**Background**
University and club teams enter 100 m races for small humanoid robots, held in dry indoor halls on flat track. They need a ready-built two-legged racing robot with arms and a seeing head, which a student can carry, start and pick up again after a fall. We expect to sell 100 a year.

**Goals**
- Cover 100 m in two minutes or less.
- Run for one hour on a charge, at a mean draw of 97 W, and charge without being opened.
- Carry 0.3 kg in each hand.
- See the track in stereo and steer by its own computer.
- Stop at once by a button that stays within reach after a fall on the front or back. The computer keeps running, and releasing the button must not restart motion (ISO 13850).

**Constraints**
- Standing straight, at most 750 mm high and 500 mm wide, cables included, to fit the teams' carrying cases.
- At most 14 kg, lifted with one hand. A snatch of 225 N must do no harm.
- No breakage from a landing of 340 N on one heel, a 75 N knock on a hand, or a forward fall from standing. The cameras must not strike the floor first.
- Works cost of at most €12,000, with little money for tooling.
- The maker is a small robotics firm with an assembly room and a test bench. Its suppliers offer casting, sheet metal, injection moulding, printing, machining, extrusion, composites, forging, gears, motors and electronics assembly.

---

**1. What a stride asks of the joints**

I size for 11 kg, or 108 N. With the hip 360 mm up, 0.83 m/s needs 0.83 / 0.36 = 2.3 rad/s, or 132°/s, at the hip. I ask for 400°/s, since a swinging leg must overtake the body.

- **Hip roll:** on one leg the foot comes under the body's middle, up to 91 mm beside the roll axis: 108 × 0.091 = 9.8 N m. A landing asks 340 × 0.091 = 31 N m.
- **Knee:** with the shin leaning 23°, the ankle lies 58 mm behind the knee: 108 × 0.058 = 6.3 N m. A heel 42 mm further back makes a landing 340 × 0.100 = 34 N m.
- **Hip pitch:** the same heel lies 47 mm behind the hip: 16 N m.
- **Ankle pitch:** 340 × 0.055 = 19 N m at the sole's rear edge.
- **Ankle roll:** 340 × 0.034 = 12 N m at its side.
- **Thigh yaw:** scrubbing the toe at a friction of 0.8 takes 108 × 0.8 × 0.113 = 10 N m.
- **Shoulder:** 0.3 kg at 240 mm takes 0.7 N m, and a 75 N knock 18 N m. Elbow and arm yaw see 0.4 N m from the load.

**2. Two joint modules for twenty joints**

I aim for 6 N m rated and 28 N m peak at each leg joint; harder landings may drive a joint backward. A direct drive with the same 43 mm motor and 58 kPa of air-gap shear would be some 330 mm long. One planetary stage of 7.2:1 gives less than 0.92 × 7.2 = 6.6 N m. Two stages, 7.2 × 5 = 36:1, give 0.92 × 36 × 0.85 = 28 N m.

All twelve leg joints share this module, 50 mm square and 48 mm long. Eight arm joints share a smaller one, 44 mm square and 45 mm long: 0.4 × 30 × 0.85 = 10 N m peak, 2 N m rated. The cost aim decides this. Two sizes mean 1,200 and 800 like modules a year instead of many small batches. The two neck actuators are bought whole, at 1 N m.

The leg reducer is rated at 15 N m and 30 N m repeated peak, the arm's at 5 and 10. For single shocks they are ordered to bear 38 and 18. A crossed roller bearing carries each output. A thin pin brings the output's angle back through the hollow rotor, so both encoders sit on one driver board.

**3. Holding the far end of the hard-worked joints**

An output held on one side puts all bending on its slim bearing. Hip roll, knee, both ankle axes and shoulder roll therefore get a second bearing, a 688, on a pin opposite the output. The other joints stay single-sided, because their far ends are blocked by a neighbour or carry less.

The yokes are 7075 aluminium with 6 mm cheeks. A leg module's corners turn on a radius of 33 mm, so the hip yoke's bridge starts at 35 mm and its flange lies at 41 mm. The shin is a 16 × 2 mm tube of 7075: 28 N m over 275 mm³ is 102 MPa, and a landing's 38 N m makes 138, against a yield of some 500. Its cross pins lie along the knee's axis, where the knee's bending leaves the holes nearly unstressed.

**4. A low ankle**

Stacking the roll module under the pitch module would put at least 33 + 25 = 58 mm between the axes. I lay it in front instead, under a toe bumper. The axes are then 12 mm apart, and pitch lies 50 mm above the ground. The sole is 168 × 68 mm.

**5. Shoulders outside the box**

The torso is 88 mm wide, 78 mm inside its walls. Two arm modules end to end need 90 mm, and the boards would lose their place. Outside, they make the robot about 410 mm wide over the cable loops, which the case allows.

The torso frame is a milled 6061 ring with a 3 mm web: computer in front, power and bus boards behind. The battery stands in the back box.

**6. What touches the floor first**

The chest's front lies 78 mm forward, and a line from toe to chest passes about 5 mm behind the head's front, so the cameras would land first. A thick chest pad would cure that, but give nothing to lift by. A handle reaching 104 mm forward does both: the head's front stays 27 mm behind the line from toe to handle.

Its 18 mm foam pad is meant to take up to 18 J at 3 kN, which needs at least 18 / 3000 = 6 mm of crush. I estimate 280 MPa in the handle's 7075 feet, still to be tested.

**7. Power, leads and the stop**

A 21.6 V pack of high-drain 5 Ah cells holds 108 Wh; at 4.5 Ah it would hold 97, with no reserve for the hour. Both legs pushing off draw about 60 A briefly; the cells give 70 A for a second. Each leg has a 15 A fuse and AWG18 leads, each arm 5 A and AWG20, the neck 2 A and AWG22. One four-wire chain per limb runs from module to module, with clips or ties beside the moving loops.

The stop button stands high on the left flank. Each of its two contacts opens one of two switches in series, and the motor supply returns only on a new request. The charge socket is on the back.

**8. Making 100 a year**

- **Module cases, torso frame, link plates:** 6061, milled. Casting would need tools, and the bearing seats would still be machined.
- **Yokes, pelvis, ankle, foot plate, handle:** 7075, milled.
- **Output flanges and rotor shafts:** 42CrMo4, turned, with ground journals.
- **Rotor hubs:** 7075, turned.
- **Covers, battery tray, toe bumpers, hand balls:** PA12, printed, which saves moulds.
- **Head hood:** 2 mm 5052 sheet, cut and bent.
- **Soles and foam pads:** cut from sheet.
- **Bought:** motors, gear sets, bearings, battery, computer, stereo camera, connectors, hand straps, screws.

**9. Assembly and service**

1. Build and test each module on the bench. Press idler pins and bearings while the cover or heel block is loose, so no press force crosses a module.
2. Bolt the pelvis, boards and computer to the torso frame.
3. Build the arms, then the legs, outward from the body. Idler cheeks slide over their bearings last.
4. Fit neck, handle and head, then leads and clips.
5. Fit tray and battery, plug in the stop lead, and close the covers. The toe bumpers go on after that.

Changing the battery takes four screws and the back cover. A joint with an idler comes out less easily, because retaining compound holds the bearing in its cheek or heel post.

**10. Check against the brief**

- **100 m in two minutes:** to be tested; joint speed is three times the stance need.
- **One hour:** the pack lasts 108 Wh / 97 W = 1.1 h, to be tested. By the joints' rating the hour is missed: hip roll averages 9.8 × √0.5 = 6.9 N m rms, above its rated 6, so a long run may warm it until the driver cuts current. At 12 kg, the top of my estimate, that is 7.6 N m: the leg modules' cooling has to be worked out, so that they can use their motors' rated 0.26 N m, or 0.26 × 36 × 0.85 = 8 N m at the joint, still to be tested.
- **Charging closed:** met, by the rear socket.
- **0.3 kg per hand:** met for loads up to 40 mm thick; 0.7 of 2 N m, leaving 1.3 N m for the arm's own weight. Its two outer modules, by volume about 0.3 kg each at 64 and 110 mm, take 0.5 of that, and the lighter yoke and forearm less. A plain ball has no grip, so a 157 mm hook-and-loop strap is screwed to each. Round a 40 mm load it overlaps by 157 − 126 = 31 mm. Pulled to 10 N, at a friction of 0.2, it grips with 2π × 10 × 0.2 = 13 N against a weight of 3 N.
- **Stereo sight, own computer:** both fitted; steering by them to be tested.
- **Stop:** layout met; the computer is fed apart from the switched motor supply, so it keeps running; conformity to ISO 13850 to be tested.
- **Size:** met, 659 of 750 mm high over the screw heads and about 410 of 500 mm wide.
- **Mass:** 11 kg estimated, within 14; to be weighed. The loads rise with it.
- **One-hand lift:** missed. The handle is 54 mm wide inside, room for three fingers. A safe lift takes the whole hand, so it must open to about 100 mm. Its arms then splay past the 88 mm torso, and its feet and bar have to be recalculated for the snatch and the 3 kN fall.
- **225 N snatch:** to be tested.
- **Heel landing:** to be tested. Hip roll (31 N m, or 340 × 0.125 = 43 at the sole's inner edge) and knee (34, or 340 × 0.113 = 38 at the sole's rear edge) exceed the 28 N m peak, so they may be driven backward.
- **Hand knock:** to be tested; 18 N m against 10, so the shoulder gives way. Gear friction resists this, so here and at the heel landing the reducers may pass their 10 and 30 N m peaks: the gear sets are ordered to bear single shocks of 18 and 38. That leaves no reserve at shoulder and knee and falls short at hip roll, so both ratings must be raised. At 18 N m the flanks of the arm's second sun carry 1360 × √1.8 = 1820 MPa, above the 1500 they endure for good, so the gear maker has to work out how many such knocks they bear, and the test must show it.
- **Forward fall:** to be tested; the head clears by geometry when the robot falls straight. How much of the fall's energy reaches the pad has yet to be calculated and compared with its 18 J.
- **€12,000:** not costed; suppliers' prices have to be gathered before release. Two module sizes and tool-free processes serve it.

Trade-offs that stay open:

- The single output bearings at hip pitch, thigh yaw, shoulder pitch, arm yaw and elbow take these shocks alone, and must be tested.
- Without brakes, the robot folds when power goes, and could crush fingers. Each driver therefore shorts its motor's windings by itself when its supply fails, so that the robot sinks slowly: a capacitor holds its three lower transistors on. How fast it sinks, and how hard it then presses on a finger, is to be worked out and tested.
- The handle limits the head's bow to 25°, or 10° when turned aside. Once widened it comes under the hood's sides, and the limit is 10° throughout.
- The knee leads bend tightly with the knee more than 100° backward, and the camera lead with the head raised 55° or more. The controller must stop short of these angles, or the leads must be longer; neither is in the model yet.

Open points:

- The wider handle, the leg module cooling, and the tighter limits or longer leads at knee and head are not yet in the model that follows.
- Its release waits for all three, for gear sets with higher shock ratings, for the suppliers' prices, and for the tests of the winding shorts and gear sets.

design.py (build123d, millimetres) builds the pieces and their assembly, and ends with product, the parts list, where each made piece names the folder of its shop programs. Its other words: bodies: what moves as one, the first standing still; joins: how the copies of a body hold; joints: a tree, each at 0 in the pose drawn; flexible: thin and springy; couples: gears, screws, belts and cables; order: each copy with the way it comes from, and how far; show: about six seconds of the product at work; yearly: how many are made in a year; spec: the ratings, loads, sizes and flows of such a product; drives: what moves each axis; tools: tool points with their payload; balances: it walks, flies, swims or balances; harnesses: wires and cables with their ends, holds and runs, cut to length; tolerances: datums, sizes and fits that matter, by piece. Part 1 of 3:

FILE: design.py
"""Small racing humanoid: 22 planetary joint modules, milled yokes, a box torso and a camera head."""
import math
from collections import defaultdict
from types import SimpleNamespace

from build123d import *


# ---------------------------------------------------------------- skeleton (x forward, y left; heights from the hip axis)
HIP_OUT, HIP_REACH = 50, 41  # centre to the hip pitch flange, and on to the roll axis
THIGH, SHIN = 162, 148
ANKLE_DROP, ANKLE_HEIGHT = 12, 38  # pitch axis to roll axis, roll axis to the ground
SHOULDER_Z, SHOULDER_OUT, SHOULDER_REACH = 146, 106, 45
ARM_DROP, FOREARM = 41, 130  # roll axis to the yaw flange, elbow to the ball
NECK_RISE, HEAD_H = 30, 45

STRIDE = {"right": dict(hip_pitch=-19, hip_roll=-1, knee=42, shoulder_pitch=-3, shoulder_roll=4, elbow=-28),
          "left": dict(hip_pitch=-25, hip_roll=-1, knee=51, shoulder_pitch=-3, shoulder_roll=4, elbow=-24)}
HEAD_YAW = -10
SIDES = {"right": -1, "left": 1}
RANGES = {"hip pitch": (-100, 100), "hip roll": (-15, 60), "thigh yaw": (-45, 45), "knee": (-143, 143),
          "ankle pitch": (-50, 50), "ankle roll": (-25, 25), "shoulder pitch": (-150, 150), "shoulder roll": (-10, 110),
          "arm yaw": (-90, 90), "elbow": (-110, 110), "head yaw": (-90, 90), "head pitch": (-70, 90)}
# What the controller moves out of the way before a joint takes its whole range, in degrees from the stride.
MOVES_FIRST = {"hip roll": ("shoulder roll", 90), "thigh yaw": ("hip roll", 12), "knee": ("ankle pitch", 70), "shoulder roll": ("shoulder pitch", -85), "arm yaw": ("shoulder pitch", -85)}
# The head nears the handle when it bows 25 degrees, or 10 if it is turned more than 10 aside: the controller limits its pitch there

# ---------------------------------------------------------------- shop standards
PITCH = {2: 0.4, 2.5: 0.45, 3: 0.5, 4: 0.7}
CLEAR = {2: 2.2, 2.5: 2.7, 3: 3.4, 4: 4.5}
GRIP, THREAD, HEAD_ROOM, SINK_D = 3, 6, 6, 6.8  # under an M3 head, tapped depth, counterbore, ISO 10642 countersink
EDGE, LEAD_IN = 1, 0.3
FORK_PLAY = 0.08  # between two lugs and the module that slides in
# Screws in metal are set with medium threadlocker. Those in the flanges are class 12.9, tightened to 2 N m.
SLIP, BOND, PRESS = 0.04, 0.06, 0.03  # off or on a shaft's diameter
JOURNAL, OUT_JOURNAL = 0.006, 0.004  # m5 in the ball bearings; ground to the measured bore in the slim output bearings
DOWEL, DOWEL_OUT = (3, 8), 3
DOWEL_DRILL, DOWEL_SEAT, DOWEL_SLIP = 2.8, 2.99, 3.02  # for an m6 pin: reamed tight in one piece and sliding in the other

# ---------------------------------------------------------------- joint modules (z = 0 on the output flange, sockets toward +y)
GAP, CORNER, PILOT_H = 1, 5, 2
LIP, OUT_BEARING_W, COLLAR = 1, 5, 1
# Each spacer is ground to its own bearing, so that it stands proud of the flange by the nip. The bracket clamps the inner ring with 5 to 10 kN, and then seats.
SPACER_PLAY, SPACER_WALL, SPACER_NIP = 0.1, 2, 0.02
SPACER_Z = (-GAP - LIP, SPACER_NIP)
SEAL_GAP, SEAL_RELIEF = 0.15, 0.3  # the lip is a greased labyrinth round the spacer and over the inner ring
SPIGOT, MOTOR_L, MOTOR_WALL, COVER_L = 1, 17.5, 1, 10
SPIGOT_PLAY, COAXIAL = 0.01, 0.02  # the motor housing's spigot and bearing seat centre the first sun in the ring gear
STACK_END, WINDING, STATOR_RIM, AIR_GAP, STATOR_KEY = 15, 2, 1.3, 0.4, 180  # the key lies midway between the threads of one side
STATOR_PINS = [(240, 1), (270, 1), (300, 1), (20, 0.5), (10, 0.5)]  # angle and diameter: three phases and the thermistor
ROTOR_BEARING, IDLER_BEARING = (4, 9, 4), (8, 16, 5)  # 684 and 688
BOSS_D, HUB_SEAT, SHAFT_COLLAR = 12, 5.5, 7.5
SHAFT_BORE, SENSE_PIN = 2.4, 2  # the pin runs free through the rotor shaft and the second sun, and is pressed into the output carrier
SUN_W, SUN_PRESS, GEAR_GAP, CARRIER_T = 3, 0.01, 0.2, 1.2
ROTOR_MAGNET, OUTPUT_MAGNET = (15, 21, 1.5), (4, 3)  # the ring has the motor's 14 poles, which cancel on the axis, where the output angle is read
COVER_WALL, COVER_FLOOR, COVER_POST, WINDOW_W = 1.5, 1.5, 4.2, 29
LAND_R, LAND_H, SILL_W = 3.2, 1.5, 1.5
IDLER_SEAT, IDLER_SEAT_L, IDLER_COLLAR = 6, 5, 10
BOARD_T, DRIVER_T, DRIVER_PLAY = 1.6, 1.2, 0.5
XT30, XT30_NOSE = (13.6, 5.2, 14.2), (12.4, 4, 6.5)  # XT30 (2+2): the board socket, and what of the plug goes into it
XT30_LEGS = [(-4.1, 12.5, 1.6), (0.9, 12.5, 1.6), (4.7, 11.5, 0.6), (4.7, 13.5, 0.6), (-5.5, 4.5, 0.6), (5.5, 4.5, 0.6)]  # across, behind the mouth, diameter
SOCKET_X, SOCKET_SINK = 7, 1
PLUG_T, PLUG_L, PLUG_ELBOW = 7, 9.5, 6  # the plug's hood, and where an angled one's lead leaves it


def module_size(**s):
    """A module's sizes, with the levels along its axis."""
    m = SimpleNamespace(**s)
    m.half = m.side / 2
    m.bearing_z = -GAP - LIP - OUT_BEARING_W
    m.split = -GAP - m.gear_l
    m.seam = m.split - MOTOR_L
    m.board_z = m.seam - LAND_H
    m.back = m.seam - COVER_L
    m.stack_at = STACK_END - m.stack
    m.mouth = m.half - SOCKET_SINK
    m.mid = (GAP - m.back) / 2  # half the room between a yoke's cheeks
    m.pair = m.half + GAP - m.back  # from a module's axis to the flange of one that stands on its side
    m.bolts = [polar(m.bolt_circle / 2, 90 - 360 * k / m.bolt_count) for k in range(m.bolt_count)]
    m.dowels = [polar(m.bolt_circle / 2, m.dowel_angle + a) for a in (0, 180)]
    m.lands = [(x * (m.half - COVER_WALL - LAND_R), y * (m.case_at - COVER_POST - LAND_R)) for x in (-1, 1) for y in (-1, 1)]
    m.ratio = m.first.ratio * m.second.ratio
    return m


def gear_stage(tooth, sun, ring, planets):
    """A planetary stage's pitch diameters, from its module and its numbers of teeth."""
    return SimpleNamespace(tooth=tooth, sun=tooth * sun, ring=tooth * ring, planet=tooth * (ring - sun) / 2, planets=planets, ratio=1 + ring / sun)


def polar(radius, angle):
    return radius * math.cos(math.radians(angle)), radius * math.sin(math.radians(angle))


# The gears give 7.2 x 5 and 6 x 5, at 85%. At peak torque the motors' air gaps carry 58 kPa, and the flanks of the second suns
# (25 degree teeth, case-hardened to endure 1500 MPa) 1230 MPa in the legs and 1360 in the arms.
LEG = module_size(name="Leg", side=50, gear_l=20.5, flange=30, pilot=12, bolt_circle=22, bolt_count=6, dowel_angle=0, hex=8, bearing=41,
                  ring=43.5, first=gear_stage(0.3, 20, 124, 3), second=gear_stage(0.6, 16, 64, 4), sense_pin=35,
                  stator=43, stator_bore=31, stack=11, pin_r=18, hub=24, hub_bore=20,
                  case_at=20.5, mount=15, rows=(10, 30), rated=6, peak=28, speed=400)
ARM = module_size(name="Arm", side=44, gear_l=17.5, flange=20, pilot=8, bolt_circle=14, bolt_count=4, dowel_angle=45, hex=5, bearing=31,
                  ring=34, first=gear_stage(0.3, 20, 100, 3), second=gear_stage(0.45, 16, 64, 4), sense_pin=32,
                  stator=35, stator_bore=23, stack=9, pin_r=15, hub=17, hub_bore=13.5,
                  case_at=18, mount=12, rows=(9, 27), rated=2, peak=10, speed=450)
NECK = SimpleNamespace(side=34, half=17, back=-32, mount=12, socket_x=5, socket_z=-24, seams=(-13, -29), rated=1, peak=3.9, speed=300)
KEY_D = 3  # half-round keys on the ring gear and the stator

# ---------------------------------------------------------------- yokes and limbs
CHEEK, PLATE = 6, 3
HIP_YOKE = SimpleNamespace(name="Hip", m=LEG, reach=HIP_REACH, width=36, nose=18, deep=CHEEK)
THIGH_YOKE = SimpleNamespace(name="Thigh", m=LEG, reach=THIGH - LEG.pair, width=50, nose=25, deep=24)
SHOULDER_YOKE = SimpleNamespace(name="Shoulder", m=ARM, reach=ARM_DROP, width=42, nose=21, deep=CHEEK)
POCKET_R, THIGH_CLIP = 6.5, (12, THIGH_YOKE.reach - 19)  # the knee lead's clip, ahead of and above the knee
SHIN_D, SHIN_WALL, SOCKET_D, SOCKET_H, SHIN_PIN_AT = 16, 2, 20, 18, 11
SOCKET_PLATE, SOCKET_ROOT, SOCKET_Y = 5, 3, (-14, 19)  # the root carries 115 MPa at the knee's peak torque
ANKLE_HALF, ANKLE_TOP, ANKLE_BOTTOM, TOE_BLOCK, HEEL_BLOCK = 50, 16, -26, 12, 7
ANKLE_CROWN = 3  # the cheeks swell round the pitch axis
ANKLE_POCKET, ANKLE_POCKET_AT = (20, 30), (27, -3.5)
ANKLE_SCREWS = [(x * (ANKLE_HALF - HEEL_BLOCK / 2), z) for x in (-1, 1) for z in (ANKLE_TOP - 7, ANKLE_BOTTOM + 7)]
HEEL, TOE, FOOT_W, FOOT_R, SOLE_T, FOOT_T, FOOT_WEB = -55, 113, 68, 15, 8, 5, 3
POST_W, POST_SCREW = 22, 6
POST_X = -ANKLE_HALF + HEEL_BLOCK + GAP  # rear face of the heel post
BUMPER_TOP, BUMPER_WALL, BUMPER_R, BUMPER_TAPER, BUMPER_SCREWS = 46, 3, 11, 2.5, [(104.5, -16), (104.5, 16)]
BUMPER_SETBACK = 12  # of its top, which clears the shin with the ankle fully bent and rolled
ROD_D, ROD_WALL, BALL_D = 8, 1.5, 34
STRAP_W, STRAP_T, STRAP_LAP = 16, 1.5, 8  # the ends overlap from this far behind the ball's middle
STRAP_SEAT, STRAP_Z = 14, 4  # a flat on the ball's front, with the screw beyond the end of the forearm
ELBOW_W, ELBOW_CHEEK, ELBOW_CLEAR, ELBOW_BLOCK = 26, 5, 35, 14
ROD_END = ELBOW_CLEAR + 2  # the forearm stands on the floor of its bore
BRACKET_FRONT, BRACKET_POCKET, BRACKET_FLOOR = 19, 36, 6  # hollow under its module
LUG_W, PLUG_ROOM = 34, 12  # an arm module's plugs begin this far behind its middle
CLIP_BORES, CLIP_T, CLIP_W = {"Cable clip": 4.2, "Large cable clip": 5}, 1, 7

# ---------------------------------------------------------------- torso and head
TORSO_W, TORSO_BOTTOM, TORSO_TOP, CHEST_X, BACK_X = 88, 31, 187, 78, -100
TORSO_H, TORSO_MID = TORSO_TOP - TORSO_BOTTOM, (TORSO_TOP + TORSO_BOTTOM) / 2
FRAME_HALF, FRAME_WALL, REBATE, WEB, SHELL, SHELL_R = 25, 5, 2, 3, 2.5, 6
FRAME_END = FRAME_HALF + REBATE
COVER_SCREWS = [(y, z) for y in (-36, 36) for z in (TORSO_BOTTOM + 8, TORSO_TOP - 8)]
PELVIS_SCREWS = [(x, y) for x in (-14, 14) for y in (-24, 24)]
MOUNT_SCREWS = [(x, SHOULDER_Z + z) for x in (-12, 12) for z in (-10, 10)]
TOP_VENT, SIDE_PANEL, PANEL_SINK = (48, 34, 9), (33, 54, 132), 0.8  # behind the back cover's rim, length, width
CHEST_VENT = (36, 5, 14)  # ahead of the chest cover's rim, slots, their length
NECK_SCREWS = [(x, y) for x in (-21, 21) for y in (-12, 12)]
# The handle lands first in a forward fall. The pad on its bar takes up to 18 J of it, at 3 kN, which puts 280 MPa in its feet.
HANDLE_Y, HANDLE_W, HANDLE_T, HANDLE_LEAN = 34, 14, 16, 29
HANDLE_R, HANDLE_INNER_R, HANDLE_EDGE = 17, 12, 2.5
HANDLE_TIP, HANDLE_Z, HANDLE_BAR, HANDLE_PAD = 104, 40, 10, 18  # to the pad's front and its middle; depths of bar and pad
HANDLE_HEEL, HANDLE_ROOT, HANDLE_LAND = 6, 14, 7  # the heights of its feet under the screws, and the flat beside each
HANDLE_SCREWS = [(x, y) for x in (-15, 13) for y in (-HANDLE_Y, HANDLE_Y)]
LOOM_SCREW = (-10, 18)  # holds the camera lead under the top wall
FEED_SCREW = (-18, 17)  # holds a leg's feed on the floor
ARM_LEAD_HOLE = (0, 98, 13)  # x, z, diameter
WEB_WINDOWS = [(46, 14), (172, 14)]  # height and size of the cable ways
STANDOFF, BOARD_W = 6, 68
BUS_Z, BUS_H, POWER_Z, POWER_H = 81, 50, 136, 54
FUSE_PEG, FUSE_PEG_D = (20.6, 12.25), 2.4  # the middle of the main fuse's holder
COMPUTER_Z, COMPUTER_L, COMPUTER_W = 47.5, 85, 56  # its lower edge
COMPUTER_SCREWS = [(y, COMPUTER_Z + z) for y in (-24.5, 24.5) for z in (3.5, 61.5)]  # 58 x 49 single-board pattern
BATTERY, BATTERY_X, SHELF_Z, PAD_T = (44, 66, 76), -70, 62, 4  # six 21700 cells
PAD, PAD_FREE, PAD_Y = (36, 8), 6, 20  # two strips of PORON 4701-30, squeezed by a third, hold the battery up against the latch with 25 N
LATCH_BARB, LATCH_RAMP, LATCH_W, FLARE, FLARE_H = 2.5, 7, 24, 2, 6
TRAY_SCREWS = [(-19, 70), (-19, 106)]
TRAY_BACK = BATTERY_X - BATTERY[0] / 2 - 0.5 - SHELL
PANEL_X, PANEL_Z, ROCKER_Y, CHARGE_Y, CHARGE_D = TRAY_BACK + 3, 48, -13, 15, 12
STOP_X, STOP_Z, STOP_D, STOP_PANEL, STOP_TRAVEL = -65, 161, 16, 3, 4  # high on the left flank, where a fall on front or back leaves it free
STOP_DEEP, STOP_TAB, STOP_TABS = 28, 6, [(x, y) for x in (-4.4, 4.4) for y in (-6.7, 6.7)]
TIE_BRIDGE, TIE_SLOT = (9, 4, 6), (4, 3.5)  # length, width and height; the way under it for a cable tie
TRAY_TIE, COVER_TIE, STOP_PLUG = (13, 97), (-72, 166), (-37, 19, 143)  # the stop lead's ties (y, z and x, z) and its inline plug
BACK_SEAM, SEAM = 10, 0.8  # the groove round the back box: from its rear face, width and depth
LIGHT_Z, LIGHT_D, LIGHT_L = 49.5, 3, 42
NECK_BASE, NECK_CLIP = 12, (-41, -11)
HOOD_BACK, HOOD_FRONT, HOOD_W, HOOD_T, HOOD_R, HOOD_CORNER = -24, 76, 130, 2, 8, 5
HOOD_SKIRT = [(HOOD_BACK, 12), (22, 0), (HOOD_FRONT, 0)]  # its lower edge rises toward the back
SKIRT_HOLES, SKIRT_HOLE_D = [(32, 6), (62, 6)], 3
HOOD_SCREWS = [(25, 0), (0, -8), (0, 8)]
CRADLE_RIB, HEAD_CLIP = 5, (-10, 12)
CAMERA, CAMERA_X, CAMERA_SCREW, CAMERA_PORT = (30, 124, 26), HOOD_FRONT - 31, 10, 32
CAMERA_Z = HEAD_H - HOOD_T - 0.5 - CAMERA[2] / 2
CARD_T, BIB_FROM, BIB_Z = 0.5, 32, (52, 175)
NUMBER_CARD = [(-62, -18), (-18, 14), (24, 20), (84, -98), (58, -118), (-34, -60)]

X, Y, Z = Vector(1, 0, 0), Vector(0, 1, 0), Vector(0, 0, 1)
UP = (Align.CENTER, Align.CENTER, Align.MIN)
DOWN = (Align.CENTER, Align.CENTER, Align.MAX)


# ================================================================ features
def square(half):
    return [(x * half, y * half) for x in (-1, 1) for y in (-1, 1)]


def board_holes(height):
    return [(x * (BOARD_W / 2 - 3.5), y * (height / 2 - 3.5)) for x in (-1, 1) for y in (-1, 1)]


def spots(out, points):
    """Places on a face that looks along out."""
    return Locations(*[Plane(p, z_dir=out).location for p in points])


def block(x, y, z, mode=Mode.ADD):
    with Locations((sum(x) / 2, sum(y) / 2, sum(z) / 2)):
        Box(abs(x[1] - x[0]), abs(y[1] - y[0]), abs(z[1] - z[0]), mode=mode)


def disc(d, z0, z1, mode=Mode.ADD):
    with Locations((0, 0, min(z0, z1))):
        Cylinder(d / 2, abs(z1 - z0), align=UP, mode=mode)


def bore(d, depth):
    Cylinder(d / 2, depth, align=DOWN, mode=Mode.SUBTRACT)


def seat(d, depth, lead=LEAD_IN):
    """A bore with a lead-in or countersink."""
    bore(d, depth)
    Cone(d / 2, d / 2 + lead, lead, align=DOWN, mode=Mode.SUBTRACT)


def tapped(d=3, depth=THREAD):
    """A blind thread, with the tap drill going on beyond it."""
    bore(d, depth)
    bore(d - PITCH[d], depth + 1)


def countersunk(depth):
    seat(CLEAR[3], depth, (SINK_D - CLEAR[3]) / 2)


def dowel_seat():
    """Reamed blind, with the drill going on beyond it."""
    seat(DOWEL_SEAT, DOWEL[1] - DOWEL_OUT)
    bore(DOWEL_DRILL, DOWEL[1] - DOWEL_OUT + 1)


def flange_holes(m, face, thick, heads="recess", dowelled=True):
    """Pilot, dowel and screw holes for a module's flange. face lies on the flange and looks into the piece."""
    with Locations(face.location * Rot(180, 0, 0)):
        seat(m.pilot, thick)
    with Locations(face.offset(thick).location):
        if heads == "recess":
            bore(m.bolt_circle + 7, thick - GRIP)
        with Locations(*m.bolts):
            bore(CLEAR[3], thick)
            if heads == "sunk":
                bore(HEAD_ROOM, thick - GRIP)
        if dowelled:
            with Locations(*m.dowels):
                bore(DOWEL_SLIP, thick)


def idler_seat():
    """For a 688 bearing, which slides in from z = 0 toward a lip."""
    with spots(-Z, [(0, 0, 0)]):
        seat(IDLER_BEARING[1], IDLER_BEARING[2])
        bore(IDLER_BEARING[1] - 3, CHEEK)


def rim(part, axis=Axis.Z, end=-1):
    return part.faces().filter_by(axis).sort_by(axis)[end].outer_wire().edges()


def turned(profile):
    with BuildPart() as part:
        with BuildSketch(Plane.XZ):
            Polygon(*profile, align=None)
        revolve(axis=Axis.Z)
    return part.part


def ring(inner, outer, z0, z1):
    with BuildPart() as part:
        disc(outer, z0, z1)
        disc(inner, z0, z1, Mode.SUBTRACT)
    return part.part


# ================================================================ joint module
def side_threads(m, row):
    for out in (X, Y, -X, -Y):
        with spots(out, [out * m.half + Z.cross(out) * u - Z * row for u in (-m.mount, m.mount)]):
            tapped()


def gear_housing(m):
    with BuildPart() as part:
        with BuildSketch(Plane.XY.offset(m.split)):
            RectangleRounded(m.side, m.side, CORNER)
        extrude(amount=m.gear_l)
        chamfer(rim(part), EDGE)
        chamfer(rim(part, end=0), LEAD_IN)
        with spots(-Z, [(0, 0, m.split)]):
            seat(m.ring, m.bearing_z - m.split)
            bore(m.flange + 2 * (SPACER_WALL + SEAL_GAP), m.gear_l)
            with PolarLocations(m.ring / 2, 4):
                bore(KEY_D, m.bearing_z - m.split - 2)
            with Locations(*square(m.case_at)):
                tapped(2.5, 7)
        with spots(-Z, [(0, 0, m.bearing_z)]):
            bore(m.bearing, OUT_BEARING_W)
            bore(m.bearing - 4, OUT_BEARING_W + SEAL_RELIEF)
        side_threads(m, m.rows[0])
    return part.part


def motor_housing(m):
    boss_end = m.split - 2 * ROTOR_BEARING[2]
    with BuildPart() as part:
        with BuildSketch(Plane.XY.offset(m.seam)):
            RectangleRounded(m.side, m.side, CORNER)
        extrude(amount=MOTOR_L)
        chamfer(rim(part) + rim(part, end=0), LEAD_IN)
        disc(m.ring - SPIGOT_PLAY, m.split, m.split + SPIGOT)
        chamfer(rim(part), LEAD_IN)
        # Four lands hold the driver off the housing, and centre the cover by its corners. The sill lies under the sockets.
        with BuildSketch(Plane.XY.offset(m.board_z)):
            with Locations(*m.lands):
                Circle(LAND_R - SLIP / 4)
            with Locations((0, m.mouth - SILL_W / 2)):
                Rectangle(4 * SOCKET_X, SILL_W)
            Circle(m.stator / 2 + 2 * LEAD_IN, mode=Mode.SUBTRACT)
        extrude(amount=LAND_H)
        with spots(-Z, [(0, 0, m.seam)]):
            seat(m.stator + BOND, MOTOR_L - m.stack_at)
            bore(m.stator - 2, MOTOR_L - MOTOR_WALL)
            with Locations(*square(m.case_at)):
                bore(CLEAR[2.5], MOTOR_L)
        with spots(-Z, [(*polar(m.stator / 2, STATOR_KEY), m.seam)]):
            bore(KEY_D, MOTOR_L - m.stack_at)
        disc(BOSS_D, boss_end, m.split)
        with spots(-Z, [(0, 0, boss_end)]):
            seat(ROTOR_BEARING[1], 2 * ROTOR_BEARING[2])
            bore(7.5, MOTOR_L)
        with spots(-Z, [(*p, m.board_z) for p in m.lands]):
            tapped(2, 5)
        side_threads(m, m.rows[1])
    return part.part


def rear_cover(m):
    floor, post = m.back + COVER_FLOOR, m.case_at - COVER_POST
    with BuildPart() as part:
        with BuildSketch(Plane.XY.offset(m.back)):
            RectangleRounded(m.side, m.side, CORNER)
        extrude(amount=COVER_L)
        chamfer(rim(part, end=0), EDGE)
        with BuildSketch(Plane.XY.offset(floor)) as room:
            Rectangle(m.side - 2 * COVER_WALL, 2 * post)
            Rectangle(2 * post, m.side - 2 * COVER_WALL)
            fillet(room.vertices(), LAND_R)
        extrude(amount=COVER_L, mode=Mode.SUBTRACT)
        chamfer(part.faces().sort_by(Axis.Z)[-1].inner_wires()[0].edges(), LEAD_IN)
        block((-WINDOW_W / 2, WINDOW_W / 2), (0, m.side), (floor, 0), Mode.SUBTRACT)
        disc(IDLER_COLLAR, floor, m.back + IDLER_SEAT_L)
        with spots(-Z, [(0, 0, m.back)]):
            seat(IDLER_SEAT, IDLER_SEAT_L)
            with Locations(*square(m.case_at)):
                bore(CLEAR[2.5], COVER_L)
                bore(5, 2.7)
    return part.part


def flange_profile(m):
    pilot, body, c = (m.pilot - SLIP) / 2, (m.flange + OUT_JOURNAL) / 2, LEAD_IN
    return [(pilot - c, PILOT_H), (pilot, PILOT_H - c), (pilot, 0), (body - c, 0), (body, -c), (body, m.bearing_z), (body + 1.5, m.bearing_z), (body + 1.5, m.bearing_z - COLLAR)]


def output_flange(m):
    with BuildPart() as part:
        add(turned([(0, PILOT_H), *flange_profile(m), (0, m.bearing_z - COLLAR)]))
        with BuildSketch():
            RegularPolygon(m.hex / 2, 6, major_radius=False)
            Circle(m.hex / 2 + 0.1)
            with Locations(*m.bolts):
                Circle(1.5)
        extrude(amount=m.gear_l, both=True, mode=Mode.SUBTRACT)
        with Locations(*m.dowels):
            dowel_seat()
    return part.part


def bearing_spacer(m):
    """Under the bracket, it clamps the output bearing's inner ring against the flange's collar."""
    return ring(m.flange + SPACER_PLAY, m.flange + 2 * SPACER_WALL, *SPACER_Z)


# The rotor's pieces count z from the split between gear and motor housing.
SHAFT_NOSE, SHAFT_SHOULDER, SHAFT_END = SPIGOT + GEAR_GAP + SUN_W, -2 * ROTOR_BEARING[2], -13.5
HUB_FLOOR, HUB_BACK = SHAFT_SHOULDER - 1.5, -STACK_END - 0.8  # the hub is pressed on up to the shaft's collar
HUB_END = HUB_BACK - ROTOR_MAGNET[2]
KNURL_PITCH, KNURL_END = 0.5, HUB_FLOOR - LEAD_IN  # the hub drives the shaft by a straight knurl (DIN 82 RAA) on its tail
SHAFT_R, SHAFT_FLAT = (ROTOR_BEARING[0] + JOURNAL) / 2, 1.7  # the flat drives the sun gear
SHAFT_PROFILE = [(SHAFT_R - 0.2, SHAFT_NOSE), (SHAFT_R, SHAFT_NOSE - LEAD_IN), (SHAFT_R, SHAFT_SHOULDER), (HUB_SEAT / 2, SHAFT_SHOULDER),
                 (HUB_SEAT / 2, HUB_FLOOR + 1), (SHAFT_COLLAR / 2, HUB_FLOOR + 1), (SHAFT_COLLAR / 2, HUB_FLOOR)]
SHAFT_TAIL = [(HUB_SEAT / 2 - 0.15, SHAFT_END), ((HUB_SEAT + PRESS) / 2, SHAFT_END + 0.5), ((HUB_SEAT + PRESS) / 2, HUB_FLOOR)]
HUB_NOSE = [(ROTOR_MAGNET[0] / 2 - LEAD_IN, HUB_END), ((ROTOR_MAGNET[0] - BOND) / 2, HUB_END + LEAD_IN), ((ROTOR_MAGNET[0] - BOND) / 2, HUB_BACK)]


def make_rotor_shaft():
    with BuildPart() as part:
        add(turned([(SHAFT_BORE / 2, SHAFT_NOSE), *SHAFT_PROFILE, *SHAFT_TAIL[::-1], (SHAFT_BORE / 2, SHAFT_END)]))
        block((SHAFT_FLAT, HUB_SEAT), (-HUB_SEAT, HUB_SEAT), (SHAFT_NOSE - SUN_W, SHAFT_NOSE), Mode.SUBTRACT)
    return part.part


def sun_gear(m):
    with BuildPart() as part:
        add(ring(2 * SHAFT_R - SUN_PRESS, m.first.sun, SHAFT_NOSE - SUN_W, SHAFT_NOSE))
        block((SHAFT_FLAT, SHAFT_R + 0.5), (-SHAFT_R, SHAFT_R), (SHAFT_NOSE - SUN_W, SHAFT_NOSE))
    return part.part


def hub_profile(m):
    front, journal, lip = 0.5 - m.stack_at, (m.hub - BOND) / 2, m.hub / 2 + 1
    return [(m.hub / 2 - LEAD_IN, front), (journal, front - LEAD_IN), (journal, -STACK_END), (lip, -STACK_END), (lip, HUB_BACK)]


def rotor_hub(m):
    outside = hub_profile(m)
    with BuildPart() as part:
        add(turned([(m.hub_bore / 2, outside[0][1]), *outside, *HUB_NOSE[::-1], (0, HUB_END), (0, HUB_FLOOR), (m.hub_bore / 2, HUB_FLOOR)]))
        with Locations((0, 0, HUB_FLOOR)):
            seat(HUB_SEAT, HUB_FLOOR - HUB_END)
    return part.part


IDLER_TIP, IDLER_R = GAP + IDLER_BEARING[2], (IDLER_BEARING[0] + JOURNAL) / 2
IDLER_END_ROOM = 0.3  # between the bearing and its seat's lip: it takes up the tolerances across the yoke
IDLER_STEP = GAP - IDLER_END_ROOM  # the collar, up to which the bearing is pressed
IDLER_JOURNAL = [(IDLER_R - 0.5, IDLER_TIP), (IDLER_R, IDLER_TIP - 0.5), (IDLER_R, IDLER_STEP), (IDLER_COLLAR / 2, IDLER_STEP), (IDLER_COLLAR / 2, 0)]
IDLER_SHANK = [(IDLER_SEAT / 2 - LEAD_IN, -IDLER_SEAT_L), ((IDLER_SEAT + PRESS) / 2, 0.6 - IDLER_SEAT_L), ((IDLER_SEAT + PRESS) / 2, 0)]


def make_idler_pin():
    return turned([(0, IDLER_TIP), *IDLER_JOURNAL, *IDLER_SHANK[::-1], (0, -IDLER_SEAT_L)])


def stator_pins(m):
    return [(*polar(m.pin_r, angle), d) for angle, d in STATOR_PINS]


def driver_holes(m):
    """The plated holes of the two sockets and of the stator. The driver lies face down, so its x runs against the module's."""
    sockets = [[(side * SOCKET_X + x, m.mouth - back, d + 0.2) for x, back, d in XT30_LEGS] for side in (-1, 1)]
    return *sockets, [(-x, y, d + 0.3) for x, y, d in stator_pins(m)]


def driver_board(m):
    reach, post = m.half - COVER_WALL - DRIVER_PLAY, m.case_at - COVER_POST - DRIVER_PLAY
    with BuildPart() as part:
        with BuildSketch() as outline:
            Rectangle(2 * reach, 2 * post)
            Rectangle(2 * post, reach, align=(Align.CENTER, Align.MAX))
            Rectangle(4 * SOCKET_X, m.mouth, align=(Align.CENTER, Align.MIN))
            fillet(outline.vertices(), LAND_R - DRIVER_PLAY)
        extrude(amount=DRIVER_T)
        with spots(Z, [(*p, DRIVER_T) for p in m.lands]):
            bore(CLEAR[2], DRIVER_T)
        for x, y, d in sum(driver_holes(m), []):
            with Locations((x, y, DRIVER_T)):
                bore(d, DRIVER_T)
    return part.part


def motor_stator(m):
    inner, outer = m.stator_bore / 2 + 0.8, m.stator / 2 - STATOR_RIM - 0.2
    with BuildPart() as part:
        with BuildSketch(Plane.XY.offset(-STACK_END)):
            Circle(m.stator / 2)
            with Locations(polar(m.stator / 2, STATOR_KEY)):
                Circle((KEY_D - SLIP) / 2)
            Circle(m.stator_bore / 2, mode=Mode.SUBTRACT)
            with PolarLocations(m.stator_bore / 2, 12, start_angle=15):
                Rectangle(2, 1, mode=Mode.SUBTRACT)
        extrude(amount=m.stack)
        with Locations((0, 0, -m.stack_at), (0, 0, -STACK_END - WINDING)):
            with PolarLocations((inner + outer) / 2, 12):
                Box(outer - inner, inner / 2, WINDING, align=UP)
        for x, y, d in stator_pins(m):
            with Locations((x, y)):
                disc(d, -STACK_END, m.board_z - m.split - DRIVER_T - 1)
    return part.part


def motor_rotor(m):
    return ring(m.hub, m.stator_bore - 2 * AIR_GAP, -STACK_END, -m.stack_at)


def ring_gear(m):
    with BuildPart() as part:
        disc(m.ring + PRESS, m.split + SPIGOT, m.bearing_z)
        with PolarLocations(m.ring / 2, 4):
            disc(KEY_D - SLIP, m.split + SPIGOT, m.bearing_z - 2.5)
        step = m.split + SHAFT_NOSE + GEAR_GAP
        disc(m.first.ring, m.split, step, Mode.SUBTRACT)
        disc(m.second.ring, step, 0, Mode.SUBTRACT)
    return part.part


def planets(stage, plate, z0, z1):
    """A carrier's plate, and its planets from z0 to z1 on hollow pins."""
    orbit, pin_d = (stage.sun + stage.planet) / 2, round(10 * stage.tooth)
    disc(2 * orbit + pin_d + 3, plate, plate + CARRIER_T)
    ends = min(z0, plate), max(z1, plate + CARRIER_T)
    with PolarLocations(orbit, stage.planets):
        disc(pin_d, *ends)
        disc(stage.planet - 2 * GEAR_GAP, z0, z1)
        disc(pin_d / 2, *ends, Mode.SUBTRACT)


def first_carrier(m):
    """Carries the second sun. It floats between its planets and those of the second stage, and so evens out their loads."""
    nose = m.split + SHAFT_NOSE
    with BuildPart() as part:
        planets(m.first, nose + GEAR_GAP, nose - SUN_W, nose)
        disc(m.second.sun, nose + GEAR_GAP, m.bearing_z - COLLAR - CARRIER_T - GEAR_GAP)
        disc(SHAFT_BORE, nose, 0, Mode.SUBTRACT)
    return part.part


def planet_carrier(m):
    """The second stage's carrier: its hexagon drives the flange and holds the encoder pin."""
    top = m.bearing_z - COLLAR
    plate = top - CARRIER_T
    with BuildPart() as part:
        hexagon(m.hex + PRESS / 2, top, 0)
        planets(m.second, plate, m.split + SHAFT_NOSE + CARRIER_T + 2 * GEAR_GAP, plate - GEAR_GAP)
        with spots(-Z, [(0, 0, plate)]):
            bore(SENSE_PIN - JOURNAL, m.split + HUB_END + m.sense_pin - plate)
            Cone((SENSE_PIN - JOURNAL) / 2, SHAFT_BORE / 2, CARRIER_T, align=DOWN, mode=Mode.SUBTRACT)
    return part.part


def plug_nose():
    """XT30 (2+2), keyed by two cut corners: supply, ground and the CAN pair."""
    with BuildSketch() as nose:
        Rectangle(*XT30_NOSE[:2])
        chamfer(nose.vertices().group_by(Axis.X)[0], 0.8)
        with Locations(*[(x, 0) for x, *_ in XT30_LEGS[:2]]):
            Circle(1, mode=Mode.SUBTRACT)
        with Locations(*[(XT30_LEGS[2][0], y) for y in (-1, 1)]):
            Rectangle(0.6, 0.6, mode=Mode.SUBTRACT)
    return nose.sketch


# Sockets and plugs count from the socket's mouth; y points toward the module's flange.
def make_module_socket():
    with BuildPart() as part:
        Box(*XT30, align=DOWN)
        extrude(plug_nose(), amount=-XT30_NOSE[2], mode=Mode.SUBTRACT)
        for x, back, d in XT30_LEGS:
            with spots(Y, [(x, XT30[1] / 2, -back)]):
                Cylinder(d / 2, 2, align=UP)
    return part.part


PLUG_OUTLETS = {"Straight plug": (Z * PLUG_L, Z), "Angled plug": (Vector(0, PLUG_T / 2, PLUG_ELBOW), Y)}


def module_plug(piece):
    outlet, out = PLUG_OUTLETS[piece]
    neck = SOCKET_SINK + 0.5
    with BuildPart() as part:
        with Locations((0, 0, neck)):
            Box(XT30[0], PLUG_T, PLUG_L - neck, align=UP)
        fillet(part.edges().filter_by(Axis.Y).group_by(Axis.Z)[-1], 3 if out == Z else 5)
        with spots(out, [outlet]):
            bore(PLUG_T - 1.4, 2)
        Box(*XT30[:2], neck, align=UP)
        extrude(plug_nose(), amount=-XT30_NOSE[2])
    return part.part


def make_neck_module_case():
    with BuildPart() as part:
        with BuildSketch(Plane.XY.offset(NECK.back)):
            RectangleRounded(NECK.side, NECK.side, CORNER)
        extrude(amount=-NECK.back - GAP)
        chamfer(rim(part) + rim(part, end=0), EDGE)
        with BuildSketch(*[Plane.XY.offset(z) for z in NECK.seams]):
            Rectangle(2 * NECK.side, 2 * NECK.side)
            RectangleRounded(NECK.side - SEAM, NECK.side - SEAM, CORNER - SEAM / 2, mode=Mode.SUBTRACT)
        extrude(amount=SEAM, both=True, mode=Mode.SUBTRACT)
        disc(ARM.flange + 0.1, -8, 0, Mode.SUBTRACT)
        with spots(-Z, [(*p, NECK.back) for p in square(NECK.mount)]):
            bore(3, THREAD)
        for x in (-NECK.socket_x, NECK.socket_x):
            block((x - 3.6, x + 3.6), (NECK.half - 6.5, NECK.half), (NECK.socket_z - 3.6, NECK.socket_z + 3.6), Mode.SUBTRACT)
    return part.part


def make_neck_module_output():
    with BuildPart() as part:
        disc(ARM.flange, -8, 0)
        disc(ARM.pilot - SLIP, 0, PILOT_H)
        with Locations(*ARM.bolts):
            bore(3, THREAD)
    return part.part


# ================================================================ yokes (z along the joint in the fork, y toward the bridge)
def cheek_outline(k):
    with BuildSketch() as outline:
        with Locations((0, -k.nose)):
            Rectangle(k.width, k.reach + k.nose, align=(Align.CENTER, Align.MIN))
        fillet(outline.vertices().group_by(Axis.Y)[0], k.nose - 3)
        fillet(outline.vertices().group_by(Axis.Y)[-1], 2)
    return outline.sketch


def cheek_screws(k):
    if k.deep > CHEEK:
        return [(x * (k.width - CHEEK) / 2, y) for x in (-1, 1) for y in (k.reach - 5, k.reach - k.deep + 5)]
    return [(x * (k.width / 2 - 10), k.reach - CHEEK / 2) for x in (-1, 0, 1)]


def cheek_dowels(k):
    return [(x * (k.width / 2 - (CHEEK / 2 if k.deep > CHEEK else 4)), k.reach - k.deep / 2) for x in (-1, 1)]


def cheek_pocket(k, z):
    """Lightens a long cheek from the inside."""
    low, high = 19, k.reach - k.deep - 2
    with BuildSketch(Plane.XY.offset(z)) as pocket:
        with Locations((0, (low + high) / 2)):
            RectangleRounded(k.width - 10, high - low, POCKET_R)
    return pocket.sketch


def yoke(k):
    m = k.m
    with BuildPart() as part:
        extrude(Pos(0, 0, -m.mid) * cheek_outline(k), amount=2 * m.mid + CHEEK)
        block((-k.width, k.width), (-k.width, k.reach - k.deep), (-m.mid, m.mid), Mode.SUBTRACT)
        if k.deep > CHEEK:
            with BuildSketch(Plane.XY.offset(-m.mid)):
                with Locations((0, k.reach - CHEEK)):
                    RectangleRounded(k.width - 2 * CHEEK, 2 * k.deep, POCKET_R, align=(Align.CENTER, Align.MAX))
            extrude(amount=2 * m.mid, mode=Mode.SUBTRACT)
            extrude(cheek_pocket(k, m.mid), amount=CHEEK / 2, mode=Mode.SUBTRACT)
        chamfer(rim(part), EDGE)
        flange_holes(m, Plane.XY.offset(m.mid), CHEEK)
        flange_holes(m, Plane((0, k.reach, 0), x_dir=X, z_dir=-Y), CHEEK, "sunk" if k is HIP_YOKE else "proud")
        with spots(-Z, [(*p, -m.mid) for p in cheek_screws(k)]):
            tapped(depth=7)
        with spots(-Z, [(*p, -m.mid) for p in cheek_dowels(k)]):
            dowel_seat()
    return part.part


def idler_cheek(k):
    with BuildPart() as part:
        extrude(cheek_outline(k), amount=CHEEK)
        chamfer(rim(part), EDGE)
        if k.deep > CHEEK:
            extrude(cheek_pocket(k, 0), amount=CHEEK / 2, mode=Mode.SUBTRACT)
            with spots(Z, [(x * THIGH_CLIP[0], THIGH_CLIP[1], CHEEK) for x in (-1, 1)]):
                bore(3, CHEEK)
        idler_seat()
        with spots(Z, [(*p, CHEEK) for p in cheek_screws(k)]):
            bore(CLEAR[3], CHEEK)
        with spots(Z, [(*p, CHEEK) for p in cheek_dowels(k)]):
            bore(DOWEL_SLIP, CHEEK)
    return part.part


def link_holes(m):
    return [(m.mid - row, u) for row in m.rows for u in (-m.mount, m.mount)] + [(u, m.pair - row) for row in m.rows for u in (-m.mount, m.mount)]


def link_plate(m):
    """Joins two modules at right angles: x along the first one's axis, y along the second one's."""
    low, high = -m.mount - 4, m.pair - m.rows[0] + 7
    with BuildPart() as part:
        with BuildSketch() as outline:
            with Locations((0, (low + high) / 2)):
                Rectangle(m.side - 6, high - low)
            if m is ARM:  # clears the elbow's plugs
                Polygon((-m.side, low), (-PLUG_ROOM, low), (-PLUG_ROOM, m.mount + 2), (-m.side, m.side + 2), align=None, mode=Mode.SUBTRACT)
                fillet(outline.vertices().filter_by(lambda v: low + 1 < v.Y < high - 1), POCKET_R)
            fillet(outline.vertices().filter_by(lambda v: not low + 1 < v.Y < high - 1), 4)
        extrude(amount=PLATE / 2, both=True)
        chamfer(rim(part) + rim(part, end=0), EDGE / 2)
        with spots(Z, [(*p, PLATE / 2) for p in link_holes(m)]):
            bore(CLEAR[3], PLATE)
    return part.part


# ================================================================ shin, ankle and foot
SOCKET_SCREWS = [(u, LEG.mid - row) for row in LEG.rows for u in (-LEG.mount, LEG.mount)]
SHIN_SPAN, SHIN_END_ROOM = SHIN - LEG.side, 0.5  # the pins set the shin's length, and the sawn tube ends short of both modules
SHIN_TUBE = (SHIN_END_ROOM, SHIN_SPAN - SHIN_END_ROOM)


def make_shin_socket():
    with BuildPart() as part:
        with BuildSketch():
            with Locations((0, sum(SOCKET_Y) / 2)):
                RectangleRounded(2 * LEG.mount + 8, SOCKET_Y[1] - SOCKET_Y[0], 4)
        extrude(amount=SOCKET_PLATE)
        disc(SOCKET_D, 0, SOCKET_H)
        fillet(part.faces().filter_by(Axis.Z).sort_by(Axis.Z)[1].inner_wires()[0].edges(), SOCKET_ROOT)
        chamfer(rim(part), EDGE)
        with spots(Z, [(0, 0, SOCKET_H)]):
            seat(SHIN_D + BOND, SOCKET_H)
        with spots(Z, [(*p, SOCKET_PLATE) for p in SOCKET_SCREWS]):
            bore(CLEAR[3], SOCKET_PLATE)
        with spots(Y, [(0, SOCKET_D / 2, SHIN_PIN_AT)]):  # along the knee's axis, where its moment leaves the walls unstressed
            bore(3, SOCKET_D)
    return part.part


def make_shin_tube():
    with BuildPart() as part:
        add(ring(SHIN_D - 2 * SHIN_WALL, SHIN_D, *SHIN_TUBE))
        with spots(Y, [(0, SHIN_D / 2, z) for z in (SHIN_PIN_AT, SHIN_SPAN - SHIN_PIN_AT)]):
            bore(3, SHIN_D)
    return part.part


def ankle_cheek(driven):
    with BuildPart() as part:
        with BuildSketch() as outline:
            low, high = ANKLE_BOTTOM + ANKLE_CROWN, ANKLE_TOP + ANKLE_CROWN
            half = [(13, ANKLE_BOTTOM), (20, low), (31, low), (38, ANKLE_BOTTOM), (ANKLE_HALF, ANKLE_BOTTOM), (ANKLE_HALF, ANKLE_TOP), (20, ANKLE_TOP), (13, high)]
            Polygon(*half, *[(-x, y) for x, y in half[::-1]], align=None)
            fillet(outline.vertices().filter_by(lambda v: abs(v.X) < ANKLE_HALF - 1), 10)
            fillet(outline.vertices().filter_by(lambda v: abs(v.X) > ANKLE_HALF - 1), 4)
        extrude(amount=CHEEK)
        chamfer(rim(part), EDGE)
        with BuildSketch():
            with Locations(*[(s * ANKLE_POCKET_AT[0], ANKLE_POCKET_AT[1]) for s in (-1, 1)]):
                RectangleRounded(*ANKLE_POCKET, POCKET_R)
        extrude(amount=CHEEK / 2, mode=Mode.SUBTRACT)
        if driven:
            flange_holes(LEG, Plane.XY, CHEEK, "sunk")
        else:
            idler_seat()
        with spots(Z, [(*p, CHEEK) for p in ANKLE_SCREWS]):
            bore(CLEAR[3], CHEEK)
    return part.part


def ankle_block(thick):
    """Spans the two ankle cheeks; z runs along the roll axis, y is up."""
    with BuildPart() as part:
        block((-LEG.mid, LEG.mid), (ANKLE_BOTTOM + ANKLE_DROP - 2, ANKLE_TOP + ANKLE_DROP - 2), (0, thick))
        for out in (X, -X):
            with spots(out, [out * LEG.mid + Vector(0, z + ANKLE_DROP, HEEL_BLOCK / 2) for _, z in ANKLE_SCREWS[:2]]):
                tapped(depth=7)
    return part.part


def make_ankle_toe_block():
    with BuildPart() as part:
        add(ankle_block(TOE_BLOCK))
        flange_holes(LEG, Plane.XY, TOE_BLOCK)
    return part.part


def make_ankle_heel_block():
    with BuildPart() as part:
        add(ankle_block(HEEL_BLOCK))
        with spots(Z, [(0, 0, HEEL_BLOCK)]):
            seat(IDLER_SEAT, HEEL_BLOCK)
    return part.part


def make_heel_post():
    with BuildPart() as part:
        with BuildSketch():
            Circle(POST_W / 2)
            Rectangle(POST_W, LEG.half, align=(Align.CENTER, Align.MAX))
        extrude(amount=CHEEK)
        idler_seat()
        with spots(-Y, [(x, -LEG.half, CHEEK / 2) for x in (-POST_SCREW, POST_SCREW)]):
            tapped()
    return part.part


# The foot's pieces count from the roll axis, under the pitch axis.
SOLE_TOP = SOLE_T - ANKLE_HEIGHT
FOOT_SCREWS = [(ANKLE_HALF + row, u) for row in LEG.rows for u in (-LEG.mount, LEG.mount)]
POST_SCREWS = [(POST_X + CHEEK / 2, y) for y in (-POST_SCREW, POST_SCREW)]


def foot_outline(less, z, back=HEEL):
    with BuildSketch(Plane.XY.offset(z)) as outline:
        with Locations(((back + TOE) / 2, 0)):
            RectangleRounded(TOE - back - 2 * less, FOOT_W - 2 * less, FOOT_R - less)
    return outline.sketch


def make_foot_plate():
    with BuildPart() as part:
        extrude(foot_outline(BUMPER_WALL + 0.5, SOLE_TOP), amount=FOOT_T)
        block((HEEL, ANKLE_HALF + 3), (-FOOT_W, FOOT_W), (SOLE_TOP + FOOT_WEB, 0), Mode.SUBTRACT)
        with BuildSketch(Plane.XY.offset(SOLE_TOP)):
            RectangleRounded(40, 36, POCKET_R)  # clears the corners of the ankle pitch module
        extrude(amount=FOOT_WEB, mode=Mode.SUBTRACT)
        with BuildSketch(Plane.XY.offset(SOLE_TOP)):
            with Locations((POST_X + CHEEK / 2, 0)):
                RectangleRounded(CHEEK + 4, POST_W + 2, 2)
        extrude(amount=FOOT_T)
        with spots(-Z, [(*p, SOLE_TOP) for p in FOOT_SCREWS + POST_SCREWS]):
            countersunk(FOOT_T)
        with spots(-Z, [(*p, SOLE_TOP) for p in BUMPER_SCREWS]):
            bore(CLEAR[3], FOOT_T)
    return part.part


def make_sole():
    with BuildPart() as part:
        extrude(foot_outline(0, 0), amount=SOLE_T)
        with spots(Z, [(*p, SOLE_T) for p in BUMPER_SCREWS + FOOT_SCREWS + POST_SCREWS]):
            bore(8, SOLE_T)  # every screw comes out through the sole
    return part.part


def make_toe_bumper():
    """A hood over the ankle roll module, open toward the ankle."""
    back, nose = ANKLE_HALF + 2, ANKLE_HALF - LEG.back + GAP
    with BuildPart() as part:
        for less, mode in ((0, Mode.ADD), (BUMPER_WALL, Mode.SUBTRACT)):
            with BuildPart(mode=mode) as hood:
                extrude(foot_outline(less, SOLE_TOP, back - FOOT_R - 1), amount=BUMPER_TOP - less - SOLE_TOP, taper=BUMPER_TAPER)
                fillet(rim(hood), BUMPER_R - less)
        block((nose, TOE - BUMPER_WALL), (-21, 21), (-LEG.half, 10))  # takes the screws and the knocks
        block((0, back), (-FOOT_W, FOOT_W), (SOLE_TOP, BUMPER_TOP), Mode.SUBTRACT)
        with BuildSketch(Plane.XZ):
            Polygon((back, -14), (back + 30, -14), (back, 32), align=None)
            edge = back + BUMPER_SETBACK
            Polygon((back, BUMPER_TOP - BUMPER_R), (edge, BUMPER_TOP - BUMPER_WALL - 1), (edge, BUMPER_TOP), (back, BUMPER_TOP), align=None)
        extrude(amount=FOOT_W, both=True, mode=Mode.SUBTRACT)
        with spots(-Z, [(*p, -LEG.half) for p in BUMPER_SCREWS]):
            bore(2.3, 10)
    return part.part


# ================================================================ arm
def cradle(depth, floor, back, front):
    """A channel that takes an arm module between its lugs; z rises from its back, y is across."""
    with BuildPart() as part:
        with BuildSketch(Plane.YZ.offset(back)) as section:
            Rectangle(ARM.side + 2 * PLATE, depth, align=(Align.CENTER, Align.MIN))
            fillet(section.vertices().group_by(Axis.Y)[0], 4)
            with Locations((0, floor)):
                RectangleRounded(ARM.side + FORK_PLAY, 2 * depth, 4.5, align=(Align.CENTER, Align.MIN), mode=Mode.SUBTRACT)
        extrude(amount=front - back)
    return part.part

MOUNT_LUGS = [(u, SHOULDER_OUT - TORSO_W / 2 - row) for row in ARM.rows for u in (-ARM.mount, ARM.mount)]
BRACKET_LUGS = [(ARM.mid - row, SHOULDER_REACH + u) for row in ARM.rows for u in (-ARM.mount, ARM.mount)]


def lug_holes(points):
    for out in (Y, -Y):
        with spots(out, [Vector(x, 0, z) + out * (ARM.half + PLATE) for x, z in points]):
            bore(CLEAR[3], PLATE)


def make_shoulder_mount():
    with BuildPart() as part:
        add(cradle(MOUNT_LUGS[0][1] + 5, FRAME_WALL, -LUG_W / 2, LUG_W / 2))
        lug_holes(MOUNT_LUGS)
        with spots(-Z, [(z - SHOULDER_Z, x, 0) for x, z in MOUNT_SCREWS]):
            bore(CLEAR[3], FRAME_WALL)
    return part.part


def make_shoulder_bracket():
    floor = SHOULDER_REACH - ARM.half
    with BuildPart() as part:
        add(cradle(SHOULDER_REACH + ARM.mount + 4.5, floor, -PLUG_ROOM, BRACKET_FRONT))
        with BuildSketch(Plane.XY.offset(BRACKET_FLOOR)):
            with Locations(((BRACKET_FRONT - PLUG_ROOM) / 2, 0)):
                RectangleRounded(BRACKET_FRONT + PLUG_ROOM - 2 * PLATE, BRACKET_POCKET, POCKET_R)
        extrude(amount=floor, mode=Mode.SUBTRACT)
        lug_holes(BRACKET_LUGS)
        flange_holes(ARM, Plane.XY, floor)
    return part.part


def make_elbow_bracket():
    """z along the elbow's axis from the middle of its module, y toward the hand."""
    end = ELBOW_CLEAR + ELBOW_BLOCK
    with BuildPart() as part:
        with BuildSketch(Plane.XY.offset(-ROD_D)) as outline:
            half = [(ELBOW_W / 2, -ELBOW_W / 2), (ELBOW_W / 2, 10), (ROD_D, ELBOW_CLEAR - 5), (ROD_D, end)]
            Polygon(*half, *[(-x, y) for x, y in half[::-1]], align=None)
            fillet(outline.vertices().filter_by(lambda v: v.Y < ELBOW_CLEAR), ELBOW_W / 2 - 1)
        extrude(amount=ROD_D + ARM.mid + ELBOW_CHEEK)
        block((-ELBOW_W, ELBOW_W), (-ELBOW_W, ELBOW_CLEAR), (-ROD_D, ARM.mid), Mode.SUBTRACT)
        chamfer(rim(part), EDGE)
        flange_holes(ARM, Plane.XY.offset(ARM.mid), ELBOW_CHEEK)
        with spots(Y, [(0, end, 0)]):
            seat(ROD_D + SLIP, end - ROD_END)
        with spots(-Z, [(0, end - ELBOW_BLOCK / 2, -ROD_D)]):
            bore(3, ROD_D)
    return part.part


def make_forearm():
    return ring(ROD_D - 2 * ROD_WALL, ROD_D, ROD_END, FOREARM)


def make_hand_ball():
    with BuildPart() as part:
        Sphere(BALL_D / 2)
        block((-BALL_D, BALL_D), (-BALL_D, BALL_D), (-BALL_D, 1 - BALL_D / 2), Mode.SUBTRACT)
        with spots(-Z, [(0, 0, 1 - BALL_D / 2)]):
            seat(ROD_D + 0.3, BALL_D / 2 - 1, 0.5)
        block((STRAP_SEAT, BALL_D), (-BALL_D, BALL_D), (-BALL_D, BALL_D), Mode.SUBTRACT)
        with spots(X, [(STRAP_SEAT, 0, STRAP_Z)]):
            bore(2.3, 12.5)
    return part.part


def make_hand_strap():
    """Drawn closed round the empty ball."""
    edge, reach = Plane.XY.offset(STRAP_Z - STRAP_W / 2), BALL_D / 2 + 0.3
    with BuildPart() as part:
        with BuildSketch(edge):
            Circle(reach + 2 * STRAP_T)
            with Locations((-STRAP_LAP, 0)):
                Rectangle(2 * BALL_D, 2 * BALL_D, align=(Align.MIN, Align.CENTER), mode=Mode.SUBTRACT)
        extrude(amount=STRAP_W)
        for more, mode in ((STRAP_T, Mode.ADD), (0, Mode.SUBTRACT)):
            with BuildSketch(edge):
                Circle(reach + more)
                with Locations((STRAP_SEAT + more, 0)):
                    Rectangle(BALL_D, 2 * BALL_D, align=(Align.MIN, Align.CENTER), mode=Mode.SUBTRACT)
            extrude(amount=STRAP_W, mode=mode)
        with spots(X, [(STRAP_SEAT + STRAP_T, 0, STRAP_Z)]):
            bore(CLEAR[3], STRAP_T)
    return part.part


# ================================================================ torso
def torso_outline(less, x):
    with BuildSketch(Plane.YZ.offset(x)) as outline:
        with Locations((0, TORSO_MID)):
            RectangleRounded(TORSO_W - 2 * less, TORSO_H - 2 * less, SHELL_R + 1 - less)
    return outline.sketch


def make_torso_frame():
    with BuildPart() as part:
        extrude(torso_outline(0, 0), amount=FRAME_HALF, both=True)
        extrude(torso_outline(SHELL + 0.3, 0), amount=FRAME_END, both=True)
        with BuildSketch(Plane.YZ.offset(-FRAME_END)) as bay:
            with Locations((0, TORSO_MID)):
                Rectangle(TORSO_W - 2 * FRAME_WALL, TORSO_H - 2 * FRAME_WALL)
            chamfer(bay.vertices(), 12)
            fillet(bay.vertices(), POCKET_R)
        extrude(amount=2 * FRAME_END - WEB, mode=Mode.SUBTRACT)
        with BuildSketch(Plane.YZ):
            for z, size in WEB_WINDOWS:
                with Locations((0, z)):
                    SlotOverall(44, size)
            with Locations((0, BUS_Z + 4), (0, POWER_Z + 2)):
                RectangleRounded(36, 36, POCKET_R)
        extrude(amount=FRAME_END, mode=Mode.SUBTRACT)
        web = part.faces().filter_by(Axis.X).sort_by(SortBy.AREA)[-2:]
        chamfer([edge for face in web for window in face.inner_wires() for edge in window.edges()], EDGE)
        for out in (X, -X):
            with spots(out, [out * FRAME_END + Vector(0, y, z) for y, z in COVER_SCREWS]):
                tapped()
        standoffs = [(y, z + v) for z, h in ((BUS_Z, BUS_H), (POWER_Z, POWER_H)) for y, v in board_holes(h)] + COMPUTER_SCREWS
        with spots(X, [(FRAME_END, y, z) for y, z in standoffs]):
            bore(2.5, WEB)
        for out in (Y, -Y):
            wall = out * (TORSO_W / 2)
            with spots(out, [wall + Vector(x, 0, z) for x, z in MOUNT_SCREWS]):
                bore(3, FRAME_WALL)
            with spots(out, [wall + Vector(x, 0, z) for x, z in TRAY_SCREWS]):
                bore(CLEAR[3], FRAME_WALL)
            with spots(out, [wall + Vector(ARM_LEAD_HOLE[0], 0, ARM_LEAD_HOLE[1])]):
                seat(ARM_LEAD_HOLE[2], FRAME_WALL)
        with spots(Z, [(*p, TORSO_TOP) for p in (*NECK_SCREWS, LOOM_SCREW)]):
            bore(3, FRAME_WALL)
        with spots(Z, [(*p, TORSO_TOP) for p in HANDLE_SCREWS]):
            tapped(4, 7.5)
        with spots(-Z, [(*p, TORSO_BOTTOM) for p in PELVIS_SCREWS + [(FEED_SCREW[0], s * FEED_SCREW[1]) for s in (-1, 1)]]):
            bore(3, FRAME_WALL)
    return part.part


PELVIS_LUGS = [(HIP_OUT - row, u) for row in LEG.rows for u in (-LEG.mount, LEG.mount)]


def make_pelvis_frame():
    wall, low = LEG.half + PLATE, -LEG.mount - 6
    with BuildPart() as part:
        block((-wall, wall), (-HIP_OUT + 5, HIP_OUT - 5), (low, TORSO_BOTTOM))
        chamfer(rim(part), EDGE)
        block((-LEG.half - FORK_PLAY / 2, LEG.half + FORK_PLAY / 2), (-HIP_OUT, HIP_OUT), (low, LEG.half), Mode.SUBTRACT)
        with BuildSketch(Plane.YZ):
            RectangleRounded(32, WINDOW_W, 4.5)  # for the plugs of both hip pitch modules
        extrude(amount=wall, mode=Mode.SUBTRACT)
        for out in (X, -X):
            with spots(out, [out * wall + Vector(0, s * y, z) for s in (-1, 1) for y, z in PELVIS_LUGS]):
                bore(CLEAR[3], PLATE)
        with spots(-Z, [(*p, LEG.half) for p in PELVIS_SCREWS]):
            bore(CLEAR[3], TORSO_BOTTOM - LEG.half)
            bore(HEAD_ROOM, TORSO_BOTTOM - LEG.half - GRIP + 0.2)
    return part.part


def torso_cover(depth):
    """A box that laps the frame's rebate; x runs from its rim outward."""
    with BuildPart() as part:
        for less, mode in ((0, Mode.ADD), (SHELL, Mode.SUBTRACT)):
            with BuildPart(mode=mode) as box:
                extrude(torso_outline(less, 0), amount=depth - less)
                fillet(rim(box, Axis.X), SHELL_R - less)
        with spots(X, [(REBATE, y, z) for y, z in COVER_SCREWS]):  # screw wells
            Cylinder(6, depth - REBATE - SHELL + 0.5, align=UP)
        with spots(X, [(depth, y, z) for y, z in COVER_SCREWS]):
            bore(CLEAR[3], depth)
            bore(7, depth - REBATE - GRIP)
    return part.part


def vents(plane, centre, count, length):
    with BuildSketch(plane) as slots:
        with Locations(centre):
            with GridLocations(6, 0, count, 1):
                SlotOverall(length, 2.5, rotation=90)
    return slots.sketch


def cable_notch(z, width, depth):
    with BuildSketch(Plane.XY.offset(z)) as notch:
        RectangleRounded(2 * depth, width, 5)
    return notch.sketch


def tie_bridge():
    """Stands on the XY plane; the lead runs over it along x."""
    with BuildPart() as part:
        Box(*TIE_BRIDGE, align=UP)
        Box(TIE_SLOT[0], TIE_BRIDGE[1], TIE_SLOT[1], align=UP, mode=Mode.SUBTRACT)
    return part.part


def make_chest_cover():
    with BuildPart() as part:
        add(torso_cover(CHEST_X - FRAME_HALF))
        extrude(cable_notch(TORSO_BOTTOM, 40, 36), amount=SHELL, mode=Mode.SUBTRACT)  # leg leads out, cooling air in
        extrude(vents(Plane((CHEST_VENT[0], 0, TORSO_TOP), x_dir=Y, z_dir=Z), (0, 0), *CHEST_VENT[1:]), amount=-SHELL, mode=Mode.SUBTRACT)
        with spots(X, [(CHEST_X - FRAME_HALF, 0, LIGHT_Z)]):
            bore(LIGHT_D + 0.2, SHELL)
    return part.part
